**Product**
An active heatsink, with its own fan, for one LGA4189 server processor in a 2U rack server.

**Who needs it and why**
Server builders fitting processors of up to 270 W. Technicians fit and remove it among other costly parts, so it must go on level and leave nothing loose on the board.

**Cooling**
- Processor lid below 85 °C at 270 W, with 35 °C inlet air, in continuous duty
- Air passes front to rear, as in the server

**Room and mass**
- 130 mm along the air by 90 mm across, centred on the socket; only the lead to the fan header may leave it
- 75 mm from processor lid to chassis cover
- At most 600 g

**Socket interfaces**
- Processor lid 51.5 x 72.5 mm; the face on it flat within 0.1 mm
- Four sprung M4 posts, 58.8 mm apart across and 98.2 mm along the air, pulling up to 1,300 N in all
- Tightened to 0.9 N m with a T30 key of 8 mm shank, from straight above
- Four hooks on the socket frame, 22 mm either side of the centreline and 57 mm from the centre, undersides about 2 mm below the lid's face. They keep the module level until it is tightened

**Handling**
- Hooks engaged and released by finger, under 20 N, with at least 4 mm of movement; whatever engages them stays where it is put
- Fan replaceable at a bench without scrapping the heatsink

**Power**
- 4-pin PWM header, 12 V, 1.5 A

**Business**
- 50,000 a year; middle price class
- Maker: a thermal-products firm with machining, stamping, extrusion, forging, skiving, casting, moulding, soldering, brazing and plating in house or nearby, and the usual suppliers of fans, springs, fasteners and plastics

## Design

**What 270 W asks for**

The lid may be 50 °C above the inlet air. If I allow the air to warm by 15 °C, I need 270 / (1.12 × 1005 × 15) = 0.016 m³/s, or 16 l/s. The other 35 °C must cover the fins, the path up to them, and the grease.

The posts set the mechanical load: 1,300 N over the 51.5 x 72.5 lid is 0.35 MPa. The contact face must stay flat under it.

**Where the fan can stand**

The largest fan that stands upright is a 60. The base's top is 5.7 mm above the lid, so a 70 would reach 75.7 mm and hit the cover. I take a 60 x 60 x 25 server fan, 12 V and 11 W, which moves 52 CFM (24.5 l/s) free and holds 300 Pa shut. At 16 l/s a straight line between those ends leaves about 100 Pa for the fins.

Lying on top, the fan costs too much height. Base and pipe bends take 17.5 mm, the fan 25 and its inlet perhaps 10, which leaves about 22 mm of fins. Upright at one end, it covers two posts, because it reaches 30 mm from the centreline and the posts stand at 29.4. Moved outside the key's path, it ends 49.1 + 4 + 25 = 78 mm from the centre, where the room ends at 65.

So it goes in the middle, between two fin stacks, drawing through the front one and blowing through the rear one. The stacks stand 31.4 mm apart. Each is 40.8 mm long and T-shaped: 74 mm wide beside the fan, and a 35 mm tongue between the posts.

**Getting heat up into the fins**

Fins standing on a solid plate are simpler. But an aluminium fin 0.35 mm thick and 60 mm high, fed only from its foot, is about 45% effective at 50 W/m²K. I use heat pipes through level fins instead; the farthest corner is then 23 mm from a pipe.

I allow 40 W for each leg of a 6 mm pipe. Three U-shaped pipes have six legs at 45 W, which is too much. Four have eight at 34 W, which would do; five have ten at 27 W and cover more of the lid. Flattened to 7.7 x 3 mm at 8.4 pitch, they span 41.3 mm of the lid's 51.5, so a 1.5 mm copper plate gathers the heat from the rest. Two long pipes rise in the tongues, 47.5 mm from the centre, and three short ones at 32 mm. They are bought sintered, filled, bent and nickel plated.

The bends have a 13.5 mm radius and end just below the lowest fin. That leaves 48.2 mm for each stack: 29 folded fins and a flat end fin at 1.65 pitch. All 60 have about 0.26 m² of surface, so 270 W needs 270 / (0.26 × 50) = 21 °C over the air. On air leaving at 50 °C that makes 71 °C, with 14 °C left for the drop along the fins, pipes, solder, copper and grease. It is a hand estimate, and the first thing to test.

**Three million fins a year**

This volume pays for a progressive die. The fins are 1050 aluminium, nickel plated so that solder wets them. Their folded edges reach the next fin, set the 1.3 mm gap and close the stack's sides. Hooks lie in the next fin's windows. On the wide sides the folds leave the die 20 degrees open and are closed after nesting, which brings each barb 0.3 mm under a lug. Collars give the solder its length on the pipe, and keyholes beside them let paste in after stacking. The end fin has none, so the paste stays in.

**A base that stays flat**

The base carries the pull of the posts to the copper plate, yet the pipes have to pass through it. I leave a bridge 1.15 mm thick over the pipes' middle and tie it to two side walls with two beams, 3 mm wide at the root and 11.8 high. If bridge and beams took the whole bending across the base, 650 × (29.4 − 12.9) = 10.7 N m, the beams would see about 55 MPa. That is about a third of the yield of die-cast A380. The beams also carry the stacks and shut the air's way under them.

Milling from solid would start with a 0.7 kg block and turn most of it into chips. Die casting gives walls, beams and windows in one pull, with 1 to 3 degrees of draft. The plate's seat, the bridge's underside and the holes are machined afterwards, and nickel takes the solder. The walls are 2 mm thick at the root and 1.1 at the top, and serve as the grip for lifting.

**Holding on to the socket**

I buy the socket's own PEEK nuts with T30 recess. Each sits captive in a moulded retainer, free to turn, to float 0.25 mm and to rise 3.85 mm until a lip catches its flange. Under 325 N the flange bears on the base at about 6 MPa.

For the hooks, one long bail on each side would have to run through both beams. Four separate wires avoid that. Each is a finger loop round its nut, an axle in the retainer, and a crank whose foot goes under the hook. A swing of 38 degrees on a 10.4 mm crank moves the foot 6.4 mm. The loop is formed 3 degrees closed at both top corners, so it pinches the retainer, and a 0.35 mm ridge spreads it in mid-swing. I estimate 2 N at the finger to pass it. The wire is 1.4 mm 301 spring steel, bent on a wire former; the retainers are PA6-GF30.

**Closing the air path**

Two folded steel brackets hold the fan by its rear holes. Each closes one side, with a wing round the front stack, and is held by one M2 screw. A polycarbonate film closes the top. A folded metal cover would need fixings; the film needs only glue on the stacks and peels off to free the fan. The lead leaves through a split grommet in the left bracket, with a cable tie to take the pull.

**Order of assembly**

Pipes go up through the base from below, then the copper plate into its seat. The zipped stacks are pushed down the pipes onto the beams, and paste goes into the keyholes. One reflow with tin-bismuth at about 170 °C joins everything and spares the pipes. Then the contact face is fly-cut, which removes the distortion of soldering. Only now come the plastics: retainers with wires and nuts, staked under the base. The fan goes in with its brackets from above, then two screws, film and labels.

**Check against the brief**

- Lid below 85 °C at 270 W: to be tested. The stacks' pressure loss must be worked out first, and the makers asked about 40 W a leg in a flattened pipe and the fan's life in warmed air, running continuously.
- Air front to rear: met.
- Room 130 x 90 mm: met. The wire feet make the length 116.6 mm; the width is 78.
- Height 75 mm: met, 66 with the film.
- Mass 600 g: met, about 500.
- Flat within 0.1 mm: to be gauged after fly-cutting. I estimate a further bow of up to 0.03 mm across the lid under load.
- 1,300 N: to be tested. Only the bending across the base and the pressure under the nuts are calculated; the bending along it, the nut threads and the flattened pipes are not.
- 0.9 N m: to be tested on the bought nuts.
- 8 mm key from above: met. At both ends of its swing the loop stays at least 6 mm from the nut's axis, and the key needs 4.
- Foot movement 4 mm: met, 6.4.
- Hooks at 22 and 57 mm, about 2 mm below the lid's face: the feet lie at 22.1, reach 58.3 and have their tops 2.1 below. Only 0.1 mm is left, so the fit must be tried on a socket.
- Finger force under 20 N, and staying at both ends: to be tested.
- Nothing loose: nuts and wires are captive as drawn, but the hold of the staked pegs is to be tested.
- Fan replaceable: met, with a new film, cable tie and precoated foot screws each time.
- Header 12 V, 1.5 A: met, 0.92 A.
- Middle price: not costed. The tooling suits 50,000 a year.

Some weak spots stay open. Nothing but the hand returns a wire, so a forgotten one stays unlocked; a label must say to lock all four before tightening. The fin barbs catch only 0.3 mm, and the web between pipe hole and keyhole is only 0.45 mm wide, which asks much of the die and needs a trial run. A 1.9 mm slot between each bracket and the rear stack leaks some air, to be measured in the heat test. There is one fan, with no second to take over; the buyer has yet to say whether the server may throttle or shut down when it stops.

design.py (build123d, millimetres) builds the pieces and their assembly, and ends with product, the parts list, where each made piece names the folder of its shop programs. Its other words: bodies: what moves as one, the first standing still; joins: how the copies of a body hold; joints: a tree, each at 0 in the pose drawn; holds_by: the pair that keeps a setting, or hand, or load; flexible: thin and springy; stops: copies that meet at the end of a range; cables: drawn only; order: each copy with the way it comes from, and how far; show: about six seconds of the product at work; set: formed after fitting; prop: only held or worked on; bends: pressed aside as the other moves; part_of: the larger machine; in_place: wound, tied or threaded where it sits; carries: the load of its use; yearly: how many are made in a year; spec: the ratings, loads, sizes and flows of such a product; turn: leaves its place by turning; tools: tool points with their payload.

FILE: design.py
"""2U active heatsink for an LGA4189 server processor: air runs along +y."""
from math import atan2, copysign, cos, radians, sin, tan

from build123d import *


# Base
LENGTH, WIDTH, BASE_T = 113, 78, 4.5
DRAFT, MOULD_DRAFT = 1, 0.7  # of the casting, and of the plastic pieces
TONGUE_W, LUG_X, NOTCH_Y, CORNER_Y, KEY = 35, 25.6, 52.4, 55.3, 3.8  # two corners are cut off by KEY
POCKET_Y, POCKET_W, POCKET_H = 53.5, 4, 3.2  # notches and lugs are hollowed underneath for the swing of the wire's crank
WALL_T, WALL_H, WALL_STEP, WALL_END, WALL_R, ROOT_R = 2, 30, 22, 16.7, 1.5, 0.5
RELIEF_X, RELIEF_W, RELIEF_Y, RELIEF_H = 31.7, 4.8, 50, 2
MARK_D, MARK_Y, MARK_DEEP = 6.3, 51.2, 0.3
NUT_X, NUT_Y = 29.4, 49.1  # over the four posts of the LGA4189 bolster plate
POST_HOLE, POST_MOUTH, POST_THREAD, POST_PITCH = 4.8, 6, 4, 0.7  # countersunk from below for the M4 posts
BED_W, BED_L, BED_Z, SOLDER = 42.4, 71, 0.3, 0.05  # the pipes come in from below, and solder fills the gaps round them
SLOT_W, SLOT_END = 8.4, 50.8
BEAM_T = 3  # two beams stiffen the bridge over the pipes, carry the stacks and shut the air's way under them
RIB_W, RIB_L = 1.2, 6  # bears the wire's axle

# Contact plate and processor
PLATE_W, PLATE_L, PLATE_T, PLATE_R, PLATE_PLAY = 54, 80, 1.5, 7, 0.2  # covers the LGA4189 lid
CHIP_W, CHIP_L, CHIP_T, CHIP_BOARD, CHIP_RIM = 56.5, 77.5, 5, 2, 2.5  # LGA4189 package

# Heat pipes
PIPE_D, PIPE_PITCH, PIPE_TIP = 6, 8.4, 2
PIPE_R = 13.5  # the bends end just below the lowest fin
FLAT_W, FLAT_T = 7.7, 3  # flattened over the processor
LONG_Y, LONG_SUNK, LONG_DOME = 47.5, 0.6, 1.5
SHORT_Y, SHORT_SUNK, SHORT_DOME = 32, 0.2, 0.8  # three more pipes under the cover reach into the top fin's collars
LONG_X, SHORT_X = (-PIPE_PITCH, PIPE_PITCH), (-2 * PIPE_PITCH, 0, 2 * PIPE_PITCH)

# Fins
FIN_T, FIN_PITCH, FINS = 0.35, 1.65, 30
FIN_W, FIN_IN, FIN_STEP, FIN_CORNER = 74, 15.7, 40.3, 1
FOLD_R = 2 * FIN_T  # outside radius of the folded edges
FOLD_OPEN = 20  # the wide sides' folds leave the die so many degrees open, and are closed once the fins are nested
# Zipper lock: two hooks under each window lie in the next fin's window, on either side of its lug
# On the wide sides their barbs catch under the lug; the tongue's lugs are shorter, and its hooks only nest
WIDE_LOCKS, NARROW_LOCKS = (19.6, 28.2, 36.8), (45, 53.5)
LOCK_W, LOCK_DEEP, LOCK_PLAY, LUG_W, HOOK_GAP = 2.7, 1, 0.1, 0.9, 0.3
WINDOW_H, WINDOW_NECK, HOOK_L, HOOK_CORNER = 0.95, 1.4, 2.5, 0.3  # heights are taken down from the fin's top
COLLAR_D, COLLAR_H = PIPE_D + 0.1, 0.85
PASTE_W, PASTE_L, PASTE_WEB = 2, 4.7, 0.45  # keyhole for the solder paste; the collar and a thin web run across its neck
STACK_H = (FINS - 1) * FIN_PITCH + FIN_T

# Fan: 60 x 25 frame with holes on a 50 square
FAN_S, FAN_T, FAN_P, FAN_HOLE, FAN_FLANGE = 60, 25, 50, 4.3, 4
FAN_BORE, FAN_HUB, FAN_BLADES, FAN_ARMS, FAN_ARM = 57, 31, 7, 3, 3
FAN_SCREW_D, FAN_SCREW_L, FAN_HEAD_D, FAN_HEAD_H = 4.8, 6, 7.5, 1.1
LEAD_D, LEAD_ANGLE, LEAD_Y, LEAD_Z, LEAD_SLIT = 2.4, 130, 4, 53, 3.3  # leaves through the left bracket, clear of the foot screw's driver
GROMMET_HOLE, GROMMET_BORE, GROMMET_D, GROMMET_GROOVE, GROMMET_LIP, GROMMET_CUT = 4, 2.5, 6.5, 1, 1.2, 0.2  # split, to open over the lead
TIE_W, TIE_T, TIE_HEAD = 2.5, 1, (5, 4.7, 3.6)  # behind the grommet, takes the pull on the lead
PLUG_L, PLUG_W, PLUG_H, PLUG_PITCH, PLUG_AT = 12.7, 10.2, 4.8, 2.54, (-72, 32, 0)  # 4-pin PWM header
PLUG_KEY, PLUG_GAP = 0.8, 5.4  # two keys flank the header's tab, 5.08 wide behind pins 1 to 3

# Fan brackets
SHEET, BEND_R = 0.8, 0.5
CHEEK_X, CHEEK_Y, CHEEK_LOW = 30.5, 13.8, 0.5
WING_X, WING_Y, WING_LOW = FIN_W / 2 + 0.4, 26.8, 26.5
TAB_H, SLIT, SLIT_DEEP = 11.4, 1.5, 1.9
TAB_X, TAB_HOLE, WEB_X = 20.5, 5.3, 35.8
FOOT_W, FOOT_X, FOOT_Y, FOOT_HOLE = 10, 36.5, -3, 2.4
SCREW_X, SCREW_D, SCREW_L, HEAD_D, HEAD_H = 34.2, 2, 4, 4, 1.6  # M2

# The LGA4189 socket's own PEEK nut, with an ISO 10664 T30 recess
NUT_D, NUT_H, FLANGE_D, FLANGE_H = 8.6, 16.6, 9.8, 2.7
T30_OUT, T30_IN, T30_LOBE, T30_DEEP, T30_MOUTH = 5.7, 4.15, 1.05, 4.5, 6.6
NUT_MOUTH, NUT_PLAY = 5, 0.5  # the thread's countersink, and the nut's float in its retainer
NUT_TURNS = 5.5  # from the retainer's lip until the flange seats; the loop still swings over the raised nut
NUT_LIFT = NUT_TURNS * POST_PITCH

# Anti-tilt wire and its retainer, about the nut's axis on top of the base
WIRE_D, WIRE_R, LOOP_R, SWING = 1.4, 2.8, 4, 38  # pushed past its stops, the loop springs onto the wall or the fins
AXLE_X, AXLE_Z = -7.3, 1.9
LOOP_L, LOOP_LEAN, LOOP_Y = 22.8, 39.5, 6.9
STUB_RISE, STUB_END = 2.4, -1.8  # the wire's free end in the hood
LOOP_FREE = 3  # overbend of both top corners in degrees, so that the loop pinches the retainer with about 8 N
CRANK_L, CRANK_OUT, CRANK_IN, TOE = 10.4, -7.5, -2.9, -9.2  # the toe goes under the LGA4189 bolster's hook
FLOOR_T, FLOOR_IN, FLOOR_OUT, FLOOR_BACK = 2.2, -5.3, 7, 6.6
BLOCK_X, BLOCK_Y, BLOCK_W = 4.3, -5.3, 1.7  # the floor's corner under the small guide
HOUSE_X, HOUSE_W, HOUSE_Y, HOUSE_H = -9.7, 5.3, 4.6, 4
HOOD_Y, HOOD_H, GABLE_Y, GABLE_T = -5.1, 6.3, -4.4, 1.1
GUIDE_R, GUIDE_H, GUIDE_CHAMFER = 6.3, 8.6, 0.4
GUIDES = ((10, 255, GUIDE_H), (-100, 60, 1.5))  # the wall round the nut, and the sill in its gap: start, arc, height
SMALL_GUIDE, SMALL_GUIDE_R = (-41, 18, 6.2), 6.7
STOP_X, STOP_W, PILLAR_Y, PILLAR_BACK = -3.6, 2.4, -6.4, -5.5  # the front post stops the locked loop; the wall steps back to either side of it
REAR_STOP_X, PLAY = -3.5, 0.3  # a second post stops the loop's other leg
SHUT_DRAFT = 3.2  # of the rooms in which the mould's core shuts on its cavity
# Detent: the loop pinches the retainer between its stub's tip and its rear leg, and a ridge spreads it in mid-swing
RIDGE_X, RIDGE_W, RIDGE_RISE, RIDGE_ROOT, RIDGE_Z = -5.15, 2.8, 0.35, 4.5, 7
PEG_D, PEG_HOLE, PEG_HEAD_D, PEG_HEAD_H, PEG_POCKET = 1.8, 2, 3.2, 0.8, 4.6  # heat-staked under the base
PEGS = ((4.8, -4.3), (-4.3, 4.8))

# Labels
COVER_W, COVER_L, COVER_T, LABEL_R = 61, 78, 0.25, 0.8  # the cover has adhesive over the stacks only; its airflow arrow is print
LABEL_L, LABEL_H, LABEL_T = 29, 11, 0.1
LABELS = ((-19.5, 8.7), (20.2, 10.7))

MOULD_SLOPE = tan(radians(MOULD_DRAFT))
UNDER = CHIP_T + PLATE_T - BED_Z
DECK = UNDER + BASE_T
TOP = DECK + FAN_S
BRIDGE_Y, BRIDGE_Z = FIN_IN + BEAM_T + ROOT_R + 0.1, BED_Z + FLAT_T + SOLDER  # the bridge's ends locate the short pipes by their bends
FAN_Y, FAN_Z = CHEEK_Y - SHEET, DECK + FAN_S / 2
CORNERS = ((1, -1), (-1, 1), (-1, -1), (1, 1))  # two right-hand sets, then two left-hand ones
POSTS = [(sx * NUT_X, sy * NUT_Y) for sx, sy in CORNERS]
PEG_HOLES = [(sx * (NUT_X + x), sy * (NUT_Y - y)) for sx, sy in CORNERS for x, y in PEGS]
SCREW_HOLES = [(SCREW_X, FOOT_Y), (-SCREW_X, FOOT_Y)]
PIPE_HOLES = [(x, -LONG_Y, 0) for x in LONG_X] + [(x, -SHORT_Y, 90) for x in SHORT_X]  # place, and the keyhole's direction
FIN_SIDES = ((TONGUE_W / 2, LENGTH / 2, FIN_STEP + FIN_CORNER, NARROW_LOCKS, False), (FIN_W / 2, FIN_STEP, FIN_IN, WIDE_LOCKS, True))  # x, from, to, locks, catching
FIN_TOPS = [TOP - k * FIN_PITCH for k in range(FINS)]
HOOD_FRONT = Plane((0, HOOD_Y, 0), z_dir=(0, cos(radians(SHUT_DRAFT)), -sin(radians(SHUT_DRAFT))))
ON_FLOOR, HANGING = (Align.CENTER, Align.CENTER, Align.MIN), (Align.CENTER, Align.CENTER, Align.MAX)


def rect(x0, y0, x1, y1):
    return [(x0, y0), (x1, y0), (x1, y1), (x0, y1)]


def about_axle(length, lean):
    return AXLE_X + length * sin(radians(lean)), AXLE_Z + length * cos(radians(lean))


def pipe_bed(stock=0):
    """The room for the flattened pipes: open at both ends for their legs, and bridged over the processor's die."""
    with BuildPart() as bed:
        with BuildSketch():
            RectangleRounded(BED_W, BED_L, 2)
            with Locations(*[(x, 0) for x in LONG_X]):
                RectangleRounded(SLOT_W, 2 * SLOT_END, 2)
        extrude(amount=BASE_T)
        with Locations((0, 0, BRIDGE_Z - stock)):
            Box(WIDTH, 2 * BRIDGE_Y, BASE_T, align=ON_FLOOR, mode=Mode.SUBTRACT)
        draft(bed.faces().filter_by(Axis.Z, reverse=True), Plane.XY.offset(BASE_T), 3 * DRAFT)
    return bed.part


def make_base(stock=0):
    """With stock under the bridge, it is the casting before it is machined."""
    x, y = WIDTH / 2, LENGTH / 2
    side = [(TONGUE_W / 2, -y), (TONGUE_W / 2, -NOTCH_Y), (LUG_X, -NOTCH_Y), (LUG_X, -y), (NUT_X, -y), (NUT_X, -CORNER_Y)]
    end = [(-x, KEY - CORNER_Y), (KEY - x, -CORNER_Y), *[(-a, b) for a, b in side[::-1]], *side, (x, -CORNER_Y)]
    with BuildPart() as wall:
        with BuildSketch(Plane.XY.offset(BASE_T)):
            Polygon(*rect(x - WALL_T, -CORNER_Y, x, CORNER_Y - KEY), align=None)
        extrude(amount=WALL_H - BASE_T, taper=DRAFT)
        with BuildSketch(Plane.YZ) as profile:
            top = FIN_STEP - 0.3
            Polygon((-CORNER_Y, 0), (CORNER_Y - KEY, 0), (CORNER_Y - KEY, WALL_END), (FIN_STEP, WALL_STEP), (top, WALL_H),
                    (-top, WALL_H), (-FIN_STEP, WALL_STEP), (-CORNER_Y, WALL_END), align=None)
            fillet(profile.vertices().group_by(Axis.Y)[-1], WALL_R)
        extrude(amount=x, mode=Mode.INTERSECT)
    with BuildPart() as base:
        with BuildSketch() as outline:
            Polygon(*end, *[(-a, -b) for a, b in end], align=None)
            fillet([v for v in outline.vertices() if abs(abs(v.Y) - NOTCH_Y) < 0.01], 1)
        extrude(amount=BASE_T)
        draft(base.faces().sort_by(Axis.Z)[1:-1], Plane.XY.offset(BASE_T), -DRAFT)
        fillet(base.edges().group_by(Axis.Z)[0].filter_by(Axis.Y).sort_by(SortBy.LENGTH)[-2:], WALL_R)
        with PolarLocations(0, 2):
            add(wall.part)
        with BuildSketch(Plane.XY.offset(BASE_T)):  # beams from wall to wall
            with GridLocations(0, 2 * FIN_IN + BEAM_T, 1, 2):
                Rectangle(WIDTH - WALL_T, BEAM_T)
        extrude(amount=FAN_S - STACK_H, taper=2 * DRAFT)
        deck = base.edges().filter_by_position(Axis.Z, BASE_T - 0.01, BASE_T + 0.01)
        fillet([e for e in deck if abs(e.center().X) < x - WALL_T / 2 and abs(e.center().Y) < NUT_Y], ROOT_R)
        add(pipe_bed(stock), mode=Mode.SUBTRACT)
        with BuildSketch(Plane.XY.offset(BASE_T)):
            with Locations(*[(sx * (NUT_X + AXLE_X), sy * NUT_Y) for sx, sy in CORNERS]):
                Rectangle(RIB_W, RIB_L)
        extrude(amount=AXLE_Z - WIRE_D / 2, taper=3 * DRAFT)
        with BuildSketch(Plane.XZ.offset(POCKET_Y), Plane.XZ.offset(-POCKET_Y)):  # the unlocked crank stops on the pocket's slope
            slope = tan(radians(SWING))
            head = NUT_X + AXLE_X + AXLE_Z * slope + WIRE_D / 2 / cos(radians(SWING))
            heel = NUT_X + AXLE_X - WIRE_D
            Polygon((heel, 0), (head + BASE_T * slope, 0), (head + (BASE_T - POCKET_H) * slope, POCKET_H), (heel + 0.2, POCKET_H), align=None)
            mirror(about=Plane.YZ)
        extrude(amount=POCKET_W / 2, both=True, mode=Mode.SUBTRACT)
        with BuildSketch():  # room for the staked pegs
            for sx, sy in CORNERS:
                wide = RELIEF_W + (2 * KEY if sx == sy else 0)
                with Locations((sx * (RELIEF_X + wide / 2), sy * (RELIEF_Y + 5))):
                    RectangleRounded(wide, 10, 2.2)
        extrude(amount=RELIEF_H, taper=3 * DRAFT, mode=Mode.SUBTRACT)
        with Locations(*PEG_HOLES[1::2]):
            Cone(PEG_POCKET / 2, PEG_POCKET / 2 - 0.2, RELIEF_H, align=ON_FLOOR, mode=Mode.SUBTRACT)
        with Locations((0, MARK_Y, BASE_T), (0, -MARK_Y, BASE_T)):  # ejector marks
            Cylinder(MARK_D / 2, 2 * MARK_DEEP, mode=Mode.SUBTRACT)
        if not stock:
            with BuildSketch():  # seat of the contact plate
                RectangleRounded(PLATE_W + 2 * PLATE_PLAY, PLATE_L + 2 * PLATE_PLAY, PLATE_R + PLATE_PLAY)
            extrude(amount=BED_Z, mode=Mode.SUBTRACT)
            for holes, d in ((POSTS, POST_HOLE), (PEG_HOLES, PEG_HOLE), (SCREW_HOLES, SCREW_D)):
                with Locations(*holes):
                    Cylinder(d / 2, BASE_T, align=ON_FLOOR, mode=Mode.SUBTRACT)
            with Locations(*POSTS):
                Cone(POST_MOUTH / 2, 0, POST_MOUTH / 2, align=ON_FLOOR, mode=Mode.SUBTRACT)
    return base.part


def make_contact_plate():
    with BuildPart() as plate:
        with BuildSketch():
            RectangleRounded(PLATE_W, PLATE_L, PLATE_R)
        extrude(amount=PLATE_T)
    return plate.part


def make_heat_pipe(leg_y, sunk, dome):
    """A U that lies on z = 0: flat in the middle, growing round again through each bend."""
    level, rise = leg_y - PIPE_R, FLAT_T / 2 + PIPE_R
    tip = TOP - sunk - UNDER - BED_Z
    with BuildPart() as pipe:
        for angle in range(0, 91, 15):
            a = radians(angle)
            flat = max(cos(a) ** 2, 0.01)
            with BuildSketch(Plane((0, level + PIPE_R * sin(a), rise - PIPE_R * cos(a)), (1, 0, 0), (0, cos(a), sin(a)))):
                SlotOverall(PIPE_D + (FLAT_W - PIPE_D) * flat, PIPE_D + (FLAT_T - PIPE_D) * flat)
        loft()
        extrude(pipe.faces().sort_by(Axis.Y)[0], amount=level)
        with BuildSketch(Plane((0, leg_y, 0), (1, 0, 0), (0, -1, 0))) as leg:
            Polygon((0, rise), (PIPE_D / 2, rise), (PIPE_D / 2, tip - dome), (PIPE_TIP / 2, tip - dome / 2), (PIPE_TIP / 2, tip), (0, tip), align=None)
            fillet([v for v in leg.vertices() if v.X > 0.1 and v.Y > rise + 1], dome / 4)
        revolve(axis=Axis((0, leg_y, 0), (0, 0, 1)))
        mirror(about=Plane.XZ)
    return pipe.part


def fin_outline(folded):
    """The right half of a fin's plate as far as its bends, with a notch and a lug at each lock."""
    half = [(0, -LENGTH / 2)]
    for x, start, stop, locks, catching in FIN_SIDES:
        edge, tip = x - FOLD_R * folded, x if catching else x - FIN_T
        notch = [(edge, LOCK_W / 2), (x - LOCK_DEEP, LOCK_W / 2), (x - LOCK_DEEP, LUG_W / 2), (tip, LUG_W / 2)]
        notch = [(a, -b) for a, b in notch] + notch[::-1]
        half += [(edge, -start), *[(a, b - y) for y in locks[::-1] for a, b in notch], (edge, -stop)]
        if stop > FIN_STEP:
            half.append((edge + FIN_CORNER, -FIN_STEP))
    return half + [(0, -FIN_IN)]


def fold_outlines(start, stop, locks, angle):
    """The folds of one side below their bend, as depth under the fin's top and y. Each runs from lock to lock, and ends there in a hook."""
    window, slot, back, barb = LOCK_W / 2, LUG_W / 2 + LOCK_PLAY, LOCK_W / 2 - LOCK_PLAY, FIN_PITCH + FIN_T
    hook = [(FOLD_R, window), (WINDOW_H, window), (WINDOW_NECK, slot), (barb, slot), (barb, HOOK_GAP / 2), (HOOK_L, HOOK_GAP / 2),
            (HOOK_L, back - HOOK_CORNER), (HOOK_L - HOOK_CORNER, back), (FIN_PITCH, back)]
    unbent = radians(90 - angle) * (FOLD_R - FIN_T / 2)  # what an open fold has not yet drawn into its bend
    end = lambda y, way: [(deep + unbent * (deep > FOLD_R), way * off - y) for deep, off in (hook if y in locks else [(FOLD_R, 0), (FIN_PITCH, 0)])]
    places = [start, *locks[::-1], stop]
    return [end(a, 1) + end(b, -1)[::-1] for a, b in zip(places, places[1:])]


def make_fin(hand=1, folded=True, opened=0):
    """Its top lies on z = 0. Front and rear fin are mirror images."""
    with BuildPart() as fin:
        with BuildSketch():
            Polygon(*fin_outline(folded), align=None)
        extrude(amount=-FIN_T)
        for x, start, stop, locks, catching in FIN_SIDES if folded else ():
            bend, angle = Axis((x - FOLD_R, 0, -FOLD_R), (0, 1, 0)), 90 - opened * catching
            revolve([face for face in fin.faces().filter_by(Axis.X) if abs(face.center().X - bend.position.X) < 0.01], bend, angle)
            with BuildSketch(Pos(bend.position) * Rot(0, angle, 0) * Pos(-FOLD_R, 0, FOLD_R)):
                for outline in fold_outlines(start, stop, locks, angle):
                    Polygon(*outline, align=None)
            extrude(amount=-FIN_T)
        mirror(about=Plane.YZ)
        with Locations(*[(x, y) for x, y, _ in PIPE_HOLES]):
            Cylinder((COLLAR_D + FIN_T) / 2, FIN_T + COLLAR_H, align=HANGING)
            Cylinder(COLLAR_D / 2, FIN_PITCH, align=HANGING, mode=Mode.SUBTRACT)
        if folded:
            with BuildSketch(), Locations(*[Location((x, y), angle) for x, y, angle in PIPE_HOLES]):
                SlotCenterPoint((PASTE_L / 2, 0), (PASTE_L, 0), PASTE_W)
                Circle(COLLAR_D / 2 + PASTE_WEB, mode=Mode.SUBTRACT)
            extrude(amount=-FIN_T, mode=Mode.SUBTRACT)
    return fin.part if hand > 0 else mirror(fin.part, Plane.XZ)


def make_fan_bracket(hand=1):
    """Cheek beside the fan, two tabs behind it, a wing round the front stack, and a foot. The left one lets the lead out."""
    t, mid, back = SHEET / 2, CHEEK_X + SHEET / 2, CHEEK_Y - SLIT_DEEP
    with BuildPart() as bracket:
        with BuildSketch(Plane.XY.offset(CHEEK_LOW)):
            with BuildLine():
                FilletPolyline((TAB_X, CHEEK_Y - t), (mid, CHEEK_Y - t), (mid, t - CHEEK_Y), (WING_X + t, t - CHEEK_Y), (WING_X + t, -WING_Y), radius=BEND_R + t)
            trace(line_width=SHEET)
        extrude(amount=FAN_S - CHEEK_LOW)
        with BuildSketch(Plane.YZ):  # between the tabs, and beside the foot
            Polygon(*rect(back, TAB_H, CHEEK_Y, FAN_S - TAB_H), align=None)
            Polygon(*rect(FOOT_Y - FOOT_W / 2 - SLIT, 0, FOOT_Y + FOOT_W / 2 + SLIT, SLIT_DEEP), align=None)
        extrude(amount=WIDTH, mode=Mode.SUBTRACT)
        with BuildSketch(Plane.YZ.offset(CHEEK_X)):
            Polygon(*rect(back, TAB_H + SLIT, CHEEK_Y, FAN_S - TAB_H - SLIT), align=None)
        extrude(amount=SHEET)
        with BuildSketch(Plane.XZ.offset(-FOOT_Y)):
            with BuildLine():
                FilletPolyline((mid, SLIT_DEEP), (mid, t), (FOOT_X, t), radius=BEND_R + t)
            trace(line_width=SHEET)
        extrude(amount=FOOT_W / 2, both=True)
        with BuildSketch():  # clears the wall of the base
            Polygon(*rect(WEB_X, -WING_Y, WIDTH, -back), align=None)
        extrude(amount=WING_LOW, mode=Mode.SUBTRACT)
        with BuildSketch(Plane.XZ):
            with Locations((FAN_P / 2, (FAN_S - FAN_P) / 2), (FAN_P / 2, (FAN_S + FAN_P) / 2)):
                Circle(TAB_HOLE / 2)
        extrude(amount=-CHEEK_Y, mode=Mode.SUBTRACT)
        with Locations(SCREW_HOLES[0]):
            Cylinder(FOOT_HOLE / 2, 2 * SHEET, mode=Mode.SUBTRACT)
        if hand < 0:
            with BuildSketch(Plane.YZ):
                with Locations((LEAD_Y, LEAD_Z)):
                    Circle(GROMMET_HOLE / 2)
                    Rectangle(LEAD_SLIT, FAN_S - LEAD_Z, align=(Align.CENTER, Align.MIN))
            extrude(amount=WIDTH, mode=Mode.SUBTRACT)
    return bracket.part if hand > 0 else mirror(bracket.part, Plane.YZ)

def make_nut():
    slope, r = MOULD_SLOPE, POST_THREAD / 2
    with BuildPart() as nut:
        with BuildSketch(Plane.XZ) as section:
            Polygon((r, NUT_MOUTH / 2 - r), (NUT_MOUTH / 2, 0), (FLANGE_D / 2, 0), (FLANGE_D / 2 - FLANGE_H * slope, FLANGE_H), (NUT_D / 2, FLANGE_H),
                    (NUT_D / 2 - (NUT_H - FLANGE_H) * slope, NUT_H), (T30_MOUTH / 2, NUT_H), (r, NUT_H - T30_MOUTH / 2 + r), align=None)
            fillet(section.vertices().group_by(Axis.Y)[-1].sort_by(Axis.X)[-1], 0.3)
        revolve(axis=Axis.Z)
        with BuildSketch(Plane.XY.offset(NUT_H - T30_DEEP)) as socket:
            Circle(T30_OUT / 2)
            with PolarLocations(T30_IN / 2 + T30_LOBE, 6):
                Circle(T30_LOBE, mode=Mode.SUBTRACT)
            fillet(socket.vertices(), 0.4)
        extrude(amount=T30_DEEP, taper=-MOULD_DRAFT, mode=Mode.SUBTRACT)
    return nut.part


def wire_path(hand=1):
    """Corners and bend radii, from the toe over crank, axle and finger loop to the stub."""
    (lx, lz), (sx, sz) = about_axle(LOOP_L, LOOP_LEAN), about_axle(STUB_RISE, SWING / 2)
    corners = [(AXLE_X, TOE, AXLE_Z - CRANK_L), (AXLE_X, CRANK_IN, AXLE_Z - CRANK_L), (AXLE_X, CRANK_OUT, AXLE_Z), (AXLE_X, LOOP_Y, AXLE_Z),
               (lx, LOOP_Y, lz), (lx, -LOOP_Y, lz), (sx, -LOOP_Y, sz), (sx, STUB_END, sz)]
    return [Vector(hand * x, y, z) for x, y, z in corners], [WIRE_R] * 4 + [LOOP_R, WIRE_R]


def make_wire(hand=1):
    corners, radii = wire_path(hand)
    with BuildPart() as wire:
        with BuildLine() as path:
            FilletPolyline(*corners, radius=radii)
        with BuildSketch(Plane(corners[0], z_dir=corners[1] - corners[0])):
            Circle(WIRE_D / 2)
        sweep(path=path.wire())
    return wire.part


def drafted(outline, height, angle=MOULD_DRAFT):
    """A block on z = 0 that narrows upward, from a list of corners or a face."""
    with BuildPart() as block:
        extrude(outline if isinstance(outline, Face) else Face(Wire.make_polygon(outline)), amount=height, dir=(0, 0, 1))
        draft(block.faces().sort_by(Axis.Z)[1:-1], Plane.XY, angle)
    return block.part


def sector(r, start, arc, height):
    with BuildSketch() as outline:
        with BuildLine():
            rim = CenterArc((0, 0), r, start, arc)
            Polyline(rim @ 1, (rim @ 0.5) * 0.05, rim @ 0)
        make_face()
    return drafted(outline.face(), height)


def retainer_hollows():
    # The rooms for nut and wire, all open downward
    lip, r, groove = FLANGE_H + NUT_LIFT, FLANGE_D / 2 + 0.2, (WIRE_D + PLAY) / 2
    wide, roof = STUB_RISE * sin(radians(SWING / 2)) + groove, AXLE_Z + STUB_RISE + groove
    left, near, wall, far = HOUSE_X + 0.8, RIDGE_ROOT - 0.6, LOOP_Y - WIRE_D / 2 - 0.45, LOOP_Y + WIRE_D
    with BuildPart() as hollows:
        add(drafted(rect(AXLE_X - wide, HOOD_Y - 1, AXLE_X + wide, STUB_END + roof * MOULD_SLOPE), roof))  # the stub swings in the hood, and bears on its back
        add(drafted(rect(AXLE_X - groove, STUB_END - 1, AXLE_X + groove, HOUSE_Y), AXLE_Z + groove))
        split(bisect_by=HOOD_FRONT)
        Cone(r + lip * tan(radians(SHUT_DRAFT)), r, lip, align=ON_FLOOR)
        add(drafted([(left, near), (FLOOR_IN, near), (FLOOR_IN, wall), (REAR_STOP_X + 0.5, wall), (REAR_STOP_X + 0.5, far), (left, far)], RIDGE_Z, SHUT_DRAFT))  # under the ridge
        add(drafted(rect(AXLE_X - groove, HOOD_Y - 4, FLOOR_IN + 0.6, HOOD_Y + 1.5), 1, SWING))  # lets the unlocked crank under the ledge
    return hollows.part


def make_retainer(hand=1, staked=True):
    (lx, lz), (sx, sz) = about_axle(LOOP_L, LOOP_LEAN), about_axle(STUB_RISE, SWING / 2)
    front, post, leg, stops = NUT_Y - LENGTH / 2, STOP_X + STOP_W, LOOP_Y - WIRE_D / 2, []
    front_post = [(STOP_X, front), (post, front), (post, PILLAR_Y), (0, PILLAR_Y), (0, GABLE_Y), (STOP_X, GABLE_Y)]
    for x, z, outline in ((sx, sz, front_post), (AXLE_X, AXLE_Z, rect(REAR_STOP_X, RIDGE_ROOT, 0, leg + WIRE_D))):
        lean = atan2(lx - x, lz - z)
        with BuildPart() as stop:  # each leg lies on the slope of a post when the loop is locked
            add(drafted(outline, GUIDE_H))
            split(bisect_by=Plane((x + WIRE_D / 2 / cos(lean), 0, z), z_dir=(cos(lean), 0, -sin(lean))))
        stops.append(stop.part)
    with BuildPart() as hood:
        add(drafted(rect(HOUSE_X, GABLE_Y, STOP_X, GABLE_Y + GABLE_T), GUIDE_H))
        split(bisect_by=Plane((HOUSE_X, 0, HOOD_H - 0.2), z_dir=(1, 0, -1)))
        for back, height in ((HOUSE_Y, HOUSE_H), (STUB_END + GABLE_T, HOOD_H)):  # over the axle, and over the stub
            add(drafted(rect(HOUSE_X, HOOD_Y - 1, HOUSE_X + HOUSE_W, back), height))
        split(bisect_by=HOOD_FRONT)
    with BuildPart() as guide:
        add(sector(SMALL_GUIDE_R, *SMALL_GUIDE))
        chamfer(guide.faces().sort_by(Axis.Z)[-1].edges(), GUIDE_CHAMFER)
    with BuildPart() as retainer:
        add(drafted([(FLOOR_IN, front), (0, front), (0, 0), (BLOCK_X, BLOCK_Y), (BLOCK_X + BLOCK_W, BLOCK_Y), (FLOOR_OUT, BLOCK_Y + 1),
                     (FLOOR_OUT, FLOOR_BACK - 3), (FLOOR_OUT - 3, FLOOR_BACK), (FLOOR_IN, FLOOR_BACK)], FLOOR_T))
        add([sector(GUIDE_R, *wall) for wall in GUIDES])
        add(drafted(rect(FLOOR_IN, PILLAR_BACK, post, GABLE_Y + GABLE_T), GUIDE_H))
        add(drafted(rect(FLOOR_IN - 0.6, 1.5, 0, leg + 0.07), GUIDE_H))  # backs the ridge; less its draft, it meets the locked leg
        with BuildSketch(Plane.XY.offset(RIDGE_Z)):
            tip, half = AXLE_X - WIRE_D / 2, RIDGE_W / 2
            Polygon((tip, RIDGE_ROOT), (RIDGE_X + 2 * half, RIDGE_ROOT), (RIDGE_X + 2 * half, leg - RIDGE_RISE), (RIDGE_X, leg + RIDGE_RISE),
                    (RIDGE_X - half, leg), (tip, leg), align=None)
        extrude(amount=GUIDE_H - RIDGE_Z)
        add([*stops, hood.part, guide.part])
        add(retainer_hollows(), mode=Mode.SUBTRACT)
        with Locations((0, 0, FLANGE_H + NUT_LIFT)):  # leaves the lip that keeps the nut captive
            Cylinder((NUT_D + NUT_PLAY) / 2, GUIDE_H, align=ON_FLOOR, mode=Mode.SUBTRACT)
        with Locations(*PEGS):
            shank = BASE_T - RELIEF_H + (0 if staked else PEG_HEAD_H * (PEG_HEAD_D / PEG_D) ** 2)
            Cylinder(PEG_D / 2, shank, align=HANGING)
            if staked:
                with Locations((0, 0, -shank - PEG_HEAD_H / 2)):
                    Cylinder(PEG_HEAD_D / 2, PEG_HEAD_H)
        if not staked:
            chamfer(retainer.edges().group_by(Axis.Z)[0], PLAY)
    return retainer.part if hand > 0 else mirror(retainer.part, Plane.YZ)


def make_label(w=LABEL_L, h=LABEL_H, t=LABEL_T):
    with BuildPart() as label:
        with BuildSketch():
            RectangleRounded(w, h, LABEL_R)
        extrude(amount=t)
    return label.part


def make_fan_frame():
    """The outlet lies on z = 0, and the lead leaves along the first strut."""
    with BuildPart() as frame:
        with BuildSketch(Plane.XY, Plane.XY.offset(FAN_T - FAN_FLANGE)):
            RectangleRounded(FAN_S, FAN_S, 4)
            with GridLocations(FAN_P, FAN_P, 2, 2):
                Circle(FAN_HOLE / 2, mode=Mode.SUBTRACT)
        extrude(amount=FAN_FLANGE)
        Cylinder(FAN_S / 2 - 0.2, FAN_T, align=ON_FLOOR)
        Cylinder(FAN_BORE / 2, FAN_T, align=ON_FLOOR, mode=Mode.SUBTRACT)
        with BuildSketch():
            Circle(FAN_HUB / 2)
            with PolarLocations((FAN_BORE + FAN_HUB) / 4, FAN_ARMS, LEAD_ANGLE):
                Rectangle((FAN_BORE - FAN_HUB) / 2 + 1, LEAD_D + 1.4)
        extrude(amount=FAN_ARM)
    return frame.part


def make_fan_rotor():
    low, high = FAN_ARM + 0.4, FAN_T - 0.5
    tip = FAN_BORE / 2 - 0.8
    with BuildPart() as blade:
        for r, lean in ((FAN_HUB / 2 - 2.5, 55), (tip + 2, 40)):
            c, s = cos(radians(lean)), sin(radians(lean))
            half = 0.45 * (high - low) / s
            with BuildSketch(Plane((r, 0, (low + high) / 2), (0, c, s), (1, 0, 0))):
                with BuildLine():
                    ThreePointArc((-half, 0), (0, 0.1 * half + 0.9), (half, 0))
                    ThreePointArc((half, 0), (0, 0.1 * half), (-half, 0))
                make_face()
        loft()
        Cylinder(tip, high, align=ON_FLOOR, mode=Mode.INTERSECT)
    with BuildPart() as rotor:
        with Locations((0, 0, low)):
            Cylinder(FAN_HUB / 2, high - low, align=ON_FLOOR)
        fillet(rotor.edges().group_by(Axis.Z)[-1], 1.2)
        with PolarLocations(0, FAN_BLADES):
            add(blade.part)
    return rotor.part


def make_fan_plug():
    with BuildPart() as plug:
        Box(PLUG_L, PLUG_W, PLUG_H, align=ON_FLOOR)
        with Locations((0, -PLUG_PITCH / 2, PLUG_H)), GridLocations(0, PLUG_GAP + PLUG_KEY, 1, 2):
            Box(PLUG_L, PLUG_KEY, 2)
        with Locations(*[(-PLUG_L / 2, (k - 1.5) * PLUG_PITCH, PLUG_H / 2) for k in range(4)]):
            Box(PLUG_L, 1, 1, mode=Mode.SUBTRACT)
    return plug.part


def make_grommet():
    with BuildPart() as grommet:
        with Locations(*[(0, 0, side * (GROMMET_GROOVE + GROMMET_LIP) / 2) for side in (1, -1)]):
            Cylinder(GROMMET_D / 2, GROMMET_LIP)
        fillet(grommet.edges().filter_by(GeomType.CIRCLE), 0.4 * GROMMET_LIP)
        Cylinder(GROMMET_HOLE / 2, GROMMET_GROOVE)
        Hole(GROMMET_BORE / 2)
        with Locations((GROMMET_D / 2, 0)):
            Box(GROMMET_D, GROMMET_CUT, GROMMET_D, mode=Mode.SUBTRACT)
    return grommet.part


def make_cable_tie():
    r, (length, width, height) = LEAD_D / 2, TIE_HEAD
    with BuildPart() as tie:
        with Locations((-r - TIE_T / 2, 0, -r - height / 2)):
            Box(length, width, height)
            fillet(tie.edges().filter_by(Axis.Z), length / 5)
            fillet(tie.faces().sort_by(Axis.Z)[0].edges(), TIE_T / 3)
            Box(TIE_T * 2, TIE_W + 0.6, height, mode=Mode.SUBTRACT)
            Box(TIE_T, TIE_W, height)  # the tail, cut flush
        with BuildSketch(Plane.XZ):
            for size, mode in ((r + TIE_T, Mode.ADD), (r, Mode.SUBTRACT)):
                Circle(size, mode=mode)
                Rectangle(size, size, align=Align.MAX, mode=mode)
        extrude(amount=TIE_W / 2, both=True)
    return tie.part


def make_screw(d, length, head_d, head_h):
    with BuildPart() as screw:
        Cylinder(head_d / 2, head_h, align=ON_FLOOR)
        fillet(screw.edges().group_by(Axis.Z)[-1], head_h / 2)
        Cylinder(d / 2, length, align=HANGING)
        with Locations((0, 0, head_h)), PolarLocations(0, 2, 0, 180):  # cross recess
            Box(head_d / 2, head_d / 8, 1.5 * head_h, mode=Mode.SUBTRACT)
    return screw.part


def make_processor():
    with BuildPart() as chip:
        Box(CHIP_W, CHIP_L, CHIP_BOARD, align=ON_FLOOR)
        with BuildSketch():
            RectangleRounded(CHIP_W - 2 * CHIP_RIM, CHIP_L - 2 * CHIP_RIM, 3)
        extrude(amount=CHIP_T)
    return chip.part


def unscrew(nuts, turns):
    return {f"undo {k}.{way}": turns * step for k in nuts for way, step in (("turn", 360), ("slide", POST_PITCH))}


if __name__ == "__main__":
    front_fin, rear_fin, end_fin, nut, label = make_fin(1), make_fin(-1), make_fin(folded=False), make_nut(), make_label()
    long_pipe, short_pipe = make_heat_pipe(LONG_Y, LONG_SUNK, LONG_DOME), make_heat_pipe(SHORT_Y, SHORT_SUNK, SHORT_DOME)
    right_retainer, left_retainer, right_wire, left_wire = make_retainer(1), make_retainer(-1), make_wire(1), make_wire(-1)
    fan_screw, foot_screw = make_screw(FAN_SCREW_D, FAN_SCREW_L, FAN_HEAD_D, FAN_HEAD_H), make_screw(SCREW_D, SCREW_L, HEAD_D, HEAD_H)
    corners = [Location((x, y, DECK), (0, 0, 180 if y > 0 else 0)) for x, y in POSTS]
    fan = Location((0, FAN_Y, FAN_Z), (90, 0, 0))
    wall = Location((WIDTH / 2, 0, DECK), (0, -DRAFT, 0)) * Plane.YZ.location
    assembly = Compound(children=[
        Location((0, 0, UNDER)) * make_base(),  # Base-1
        Location((0, 0, CHIP_T)) * make_contact_plate(),  # Contact plate-1
        *[Location((x, 0, UNDER + BED_Z)) * long_pipe for x in LONG_X],  # Long heat pipe
        *[Location((x, 0, UNDER + BED_Z)) * short_pipe for x in SHORT_X],  # Short heat pipe
        *[Location((0, 0, z)) * front_fin for z in FIN_TOPS[:-1]],  # Front fin
        *[Location((0, 0, z)) * rear_fin for z in FIN_TOPS[:-1]],  # Rear fin
        *[Location((0, 0, FIN_TOPS[-1]), (0, 0, turn)) * end_fin for turn in (0, 180)],  # End fin
        *[place * right_retainer for place in corners[:2]],  # Right retainer
        *[place * left_retainer for place in corners[2:]],  # Left retainer
        *[place * right_wire for place in corners[:2]],  # Right wire
        *[place * left_wire for place in corners[2:]],  # Left wire
        *[place * nut for place in corners],  # Nut
        Location((0, 0, DECK)) * make_fan_bracket(1),  # Right fan bracket-1
        Location((0, 0, DECK)) * make_fan_bracket(-1),  # Left fan bracket-1
        fan * make_fan_frame(),  # Fan frame-1
        fan * make_fan_rotor(),  # Fan rotor-1
        Location(PLUG_AT) * make_fan_plug(),  # Fan plug-1
        Location((-CHEEK_X - SHEET / 2, LEAD_Y, DECK + LEAD_Z), (0, 90, 0)) * make_grommet(),  # Grommet-1
        Location((GROMMET_LIP + TIE_HEAD[1] / 2 - CHEEK_X + 0.1, LEAD_Y, DECK + LEAD_Z), (180, 0, -90)) * make_cable_tie(),  # Cable tie-1
        *[fan * hole * Location((0, 0, -SHEET), (180, 0, 0)) * fan_screw for hole in GridLocations(FAN_P, FAN_P, 2, 2)],  # Fan screw
        *[Location((x, y, DECK + SHEET)) * foot_screw for x, y in SCREW_HOLES],  # Foot screw
        Location((0, 0, TOP)) * make_label(COVER_W, COVER_L, COVER_T),  # Cover film-1
        *[wall * Location(place) * label for place in LABELS],  # Label
        Location((0, 0, 0)) * make_processor(),  # Processor-1
    ])

FAN = "fan 60 x 60 x 25, 12 V 11 W, 52 CFM 300 Pa, 10000 rpm, 4-wire PWM"
RETAINERS = ["Right retainer-1", "Right retainer-2", "Left retainer-1", "Left retainer-2"]
WIRES = [name.replace("retainer", "wire") for name in RETAINERS]
NUTS = [f"Nut-{k}" for k in (1, 2, 3, 4)]
PIPES = ["Long heat pipe-1", "Long heat pipe-2", "Short heat pipe-1", "Short heat pipe-2", "Short heat pipe-3"]
STACKS = {side: [*[f"{side} fin-{k}" for k in range(1, FINS)], f"End fin-{n}"] for n, side in ((1, "Front"), (2, "Rear"))}  # from the top down
SETS = list(zip((1, 2, 3, 4), CORNERS, RETAINERS, WIRES, NUTS))
UP, LEAD_R = [0, 0, 1], (FAN_S + LEAD_D) / 2

product = {
    "name": "2U active server CPU heatsink",
    "yearly": 50000,
    "part_of": "2U server with an LGA4189 socket",
    "pieces": {
        "Base": {"folder": "base", "material": "aluminium A380", "finish": "nickel"},
        "Contact plate": {"folder": "contact_plate", "material": "copper", "finish": "nickel"},
        "Long heat pipe": {"bought": "heat pipe 6 x 205, sintered, U-bent, nickel plated", "material": "copper", "finish": "nickel", "grams": 19},
        "Short heat pipe": {"bought": "heat pipe 6 x 175, sintered, U-bent, nickel plated", "material": "copper", "finish": "nickel", "grams": 16},
        "Front fin": {"folder": "front_fin", "material": "aluminium 1050-H14", "finish": "nickel", "set": True},
        "Rear fin": {"folder": "rear_fin", "material": "aluminium 1050-H14", "finish": "nickel", "set": True},
        "End fin": {"folder": "end_fin", "material": "aluminium 1050-H14", "finish": "nickel"},
        "Right retainer": {"folder": "right_retainer", "material": "PA6-GF30 V0", "finish": "black plastic", "set": True},
        "Left retainer": {"folder": "left_retainer", "material": "PA6-GF30 V0", "finish": "black plastic", "set": True},
        # the wires are also stress-relieved after forming
        "Right wire": {"folder": "right_wire", "material": "stainless spring steel 301", "finish": "stainless steel", "flexible": True},
        "Left wire": {"folder": "left_wire", "material": "stainless spring steel 301", "finish": "stainless steel", "flexible": True},
        "Nut": {"bought": "LGA4189 heatsink nut, PEEK, M4, T30, as the socket's makers sell it", "material": "PEEK", "finish": "#a8966f plastic", "grams": 1,
                "threads": [{"male": False, "d": POST_THREAD, "pitch": POST_PITCH, "from": [0, 0, 0], "to": [0, 0, NUT_H - T30_DEEP]}]},
        "Right fan bracket": {"folder": "right_fan_bracket", "material": "steel DC01", "finish": "nickel"},
        "Left fan bracket": {"folder": "left_fan_bracket", "material": "steel DC01", "finish": "nickel"},
        "Fan frame": {"bought": FAN, "material": "pbt, glass-filled", "finish": "black plastic", "grams": 45},
        "Fan rotor": {"bought": FAN, "material": "pbt, glass-filled, on a steel ring magnet", "finish": "dark grey plastic", "grams": 28},
        "Fan plug": {"bought": "4-pin PWM fan plug, 2.54 pitch", "material": "PA6", "finish": "white plastic", "grams": 1},
        "Grommet": {"bought": "split rubber grommet for a 4 mm hole, 4 x 2.5, 1 mm panel", "material": "rubber", "finish": "black rubber", "grams": 0.1, "flexible": True},
        "Cable tie": {"bought": "nylon cable tie 2.5 x 100, 80 N, drawn round a 2.4 lead", "material": "pa66", "finish": "natural white nylon", "grams": 0.3},
        "Fan screw": {"bought": "self-tapping fan screw 4.8 x 6, wafer head", "material": "steel", "finish": "zinc steel", "grams": 1,
                      "threads": [{"male": True, "d": FAN_SCREW_D, "pitch": -1.6, "from": [0, 0, 0], "to": [0, 0, -FAN_SCREW_L]}]},
        "Foot screw": {"bought": "ISO7045 M2x4, precoated with threadlocker"},
        "Cover film": {"folder": "cover_film", "material": "PC V0", "finish": "#26242b plastic"},
        "Label": {"folder": "label", "material": "PET", "finish": "#ffffff plastic"},
        "Processor": {"bought": "LGA4189 processor 270 W", "material": "copper", "finish": "nickel", "grams": 115, "prop": True},
    },
    "bodies": {"frame": ["Base-1"], "rotor": ["Fan rotor-1"],
               **{f"wire {k}": [wire] for k, _, _, wire, _ in SETS}, **{f"nut {k}": [nut] for k, _, _, _, nut in SETS}},
    "joins": [
        *[[pipe, other, "solder"] for pipe in PIPES for other in ("Contact plate-1", "Base-1")],  # tin-bismuth paste, in one reflow
        *[[pipe, fin, "solder"] for fins in STACKS.values() for fin in fins
          for pipe in (PIPES[2:] if fin == fins[0] else PIPES)],  # the long pipes' domes end below the top fin
        ["Contact plate-1", "Base-1", "solder"],  # on the base's nickel, in the same reflow
        *[[retainer, "Base-1", "stake"] for retainer in RETAINERS],
        *[[upper, lower, "stake"] for fins in STACKS.values() for upper, lower in zip(fins, fins[1:])],  # the folds are closed, and bring the barbs under the lugs
        *[["Cover film-1", fins[0], "glue"] for fins in STACKS.values()],
        ["Label-1", "Base-1", "glue"], ["Label-2", "Base-1", "glue"],
        ["Contact plate-1", "Processor-1", "rests"],  # on grease, and drawn down by the nuts
    ],
    "joints": [
        {"name": "fan", "type": "hinge", "on": "frame", "moves": "rotor", "at": [0, FAN_Y, FAN_Z], "axis": [0, -1, 0]},
        *[{"name": f"unlock {k}", "type": "hinge", "on": "frame", "moves": f"wire {k}", "at": [sx * (NUT_X + AXLE_X), sy * NUT_Y, DECK + AXLE_Z],
           "axis": [0, -sx, 0], "range": [0, SWING], "holds_by": [wire, retainer]} for k, (sx, sy), retainer, wire, _ in SETS],
        *[{"name": f"undo {k}", "type": "turn-slide", "on": "frame", "moves": f"nut {k}", "at": [sx * NUT_X, sy * NUT_Y, DECK], "axis": UP,
           "range": [0, NUT_LIFT]} for k, (sx, sy), *_ in SETS],
    ],
    "stops": [stop for k, _, retainer, wire, nut in SETS for stop in (
        {"joint": f"unlock {k}", "at": 0, "between": [wire, retainer]}, {"joint": f"unlock {k}", "at": SWING, "between": [wire, "Base-1"]},
        {"joint": f"undo {k}.slide", "at": 0, "between": [nut, "Base-1"]}, {"joint": f"undo {k}.slide", "at": NUT_LIFT, "between": [nut, retainer]})],
    "bends": [[wire, retainer] for wire, retainer in zip(WIRES, RETAINERS)],  # the ridge spreads the loop by a third of a millimetre
    "cables": [{"d": LEAD_D, "finish": "black plastic", "through": [  # the fan's four cores in one sleeve
        ["frame", [LEAD_R * cos(radians(LEAD_ANGLE)), FAN_Y - FAN_FLANGE, FAN_Z + LEAD_R * sin(radians(LEAD_ANGLE))], [0, -1, 0]],
        ["frame", [5.5 - CHEEK_X, LEAD_Y, DECK + LEAD_Z], [-1, 0, 0]], ["frame", [-CHEEK_X - 2.5, LEAD_Y, DECK + LEAD_Z], [-1, 0, 0]],
        ["frame", [-WIDTH / 2 - 4, LEAD_Y + 2, FAN_Z + 8], [0, 0, -1]],
        ["frame", [PLUG_AT[0] + PLUG_L / 2, PLUG_AT[1], PLUG_H / 2], [-1, 0, 0]]]}],

    "order": [
        {"put": ["Processor-1"]},  # a carrier clips it under the heatsink, and both go onto the socket as one
        {"group": "sink", "steps": [
            {"put": ["Base-1"]},
            {"put": PIPES, "from": [0, 0, -1], "travel": 70},
            {"put": ["Contact plate-1"], "from": [0, 0, -1], "travel": 10},
            # each stack is zipped at the press and pushed down onto the beams; then paste into the keyholes, reflow, and the contact face is fly-cut
            *[step for side, fins in STACKS.items() for step in (
                {"group": f"{side} stack", "steps": [{"put": [fins[-1]]}, *[{"put": [fin], "from": UP, "travel": 3} for fin in fins[-2::-1]]]},
                {"put": [f"@{side} stack"], "from": UP, "travel": 55})],
            *[step for k, (sx, sy), retainer, wire, nut in SETS for step in (
                {"group": f"corner {k}", "steps": [
                    {"put": [retainer]},
                    {"put": [wire], "turn": {"at": [sx * (NUT_X + AXLE_X), sy * NUT_Y, DECK + AXLE_Z], "axis": [0, -sx, 0], "angle": SWING},
                     "path": [[0, 0, -5.5], [-sx * 20, 0, 0]]},
                    {"put": [nut], "from": [0, 0, -1], "travel": 25}]},
                {"put": [f"@corner {k}"], "from": UP, "travel": 75})],
            {"group": "fan", "steps": [
                {"put": ["Fan frame-1", "Fan rotor-1"]},
                {"put": ["Right fan bracket-1"], "from": [1, 0, 0], "travel": 20},
                {"put": ["Left fan bracket-1"], "from": [-1, 0, 0], "travel": 20},
                {"put": [f"Fan screw-{k}" for k in (1, 2, 3, 4)], "from": [0, 1, 0], "travel": 15},
                {"put": ["Grommet-1"], "from": UP, "travel": 15},  # opened over the lead, then pushed down the bracket's slit with it
                {"put": ["Cable tie-1"], "in_place": "tied"}]},
            {"put": ["@fan"], "from": UP, "travel": 65},
            {"put": ["Foot screw-1", "Foot screw-2"], "from": UP, "travel": 65},
            {"put": ["Cover film-1"], "from": UP, "travel": 10},
            {"put": ["Label-1", "Label-2"], "from": [1, 0, 0], "travel": 10}]},
        {"put": ["@sink"], "from": UP, "travel": 20},
        {"put": ["Fan plug-1"], "from": UP, "travel": 20},  # it comes on the fan's lead, and goes onto the board's header
    ],
    "show": [
        {"move": unscrew((1, 2, 3, 4), NUT_TURNS), "seconds": 1.2},
        {"move": {f"unlock {k}": SWING for k, *_ in SETS}, "seconds": 0.8},
        {"move": {f"unlock {k}": 0 for k, *_ in SETS}, "seconds": 0.8},
        {"move": unscrew((1, 2), 0), "seconds": 1},
        {"move": unscrew((3, 4), 0), "seconds": 1},
        {"move": {"fan": 1440}, "seconds": 1.5, "steady": True},
    ],
    "carries": [{"on": NUTS, "newtons": 1300}],  # the pull of the socket's sprung posts
    "spec": {
        "volts": 12, "watts": 11, "grams": 500,
        "mates": [["Contact plate-1", "LGA4189 processor lid"], ["Nut-1", "M4"], ["Fan frame-1", "fan 60"], ["Fan plug-1", "4-pin PWM header"]],
        "swap": {"pull": UP, "grip": "Base-1", "release": "unlock 1", "tools": True, "undo": NUTS},  # all four wires are unlocked
        "air": {"in": [0, -1, 0], "watts": 270, "rise": 15, "inlet": 35},
    },
}
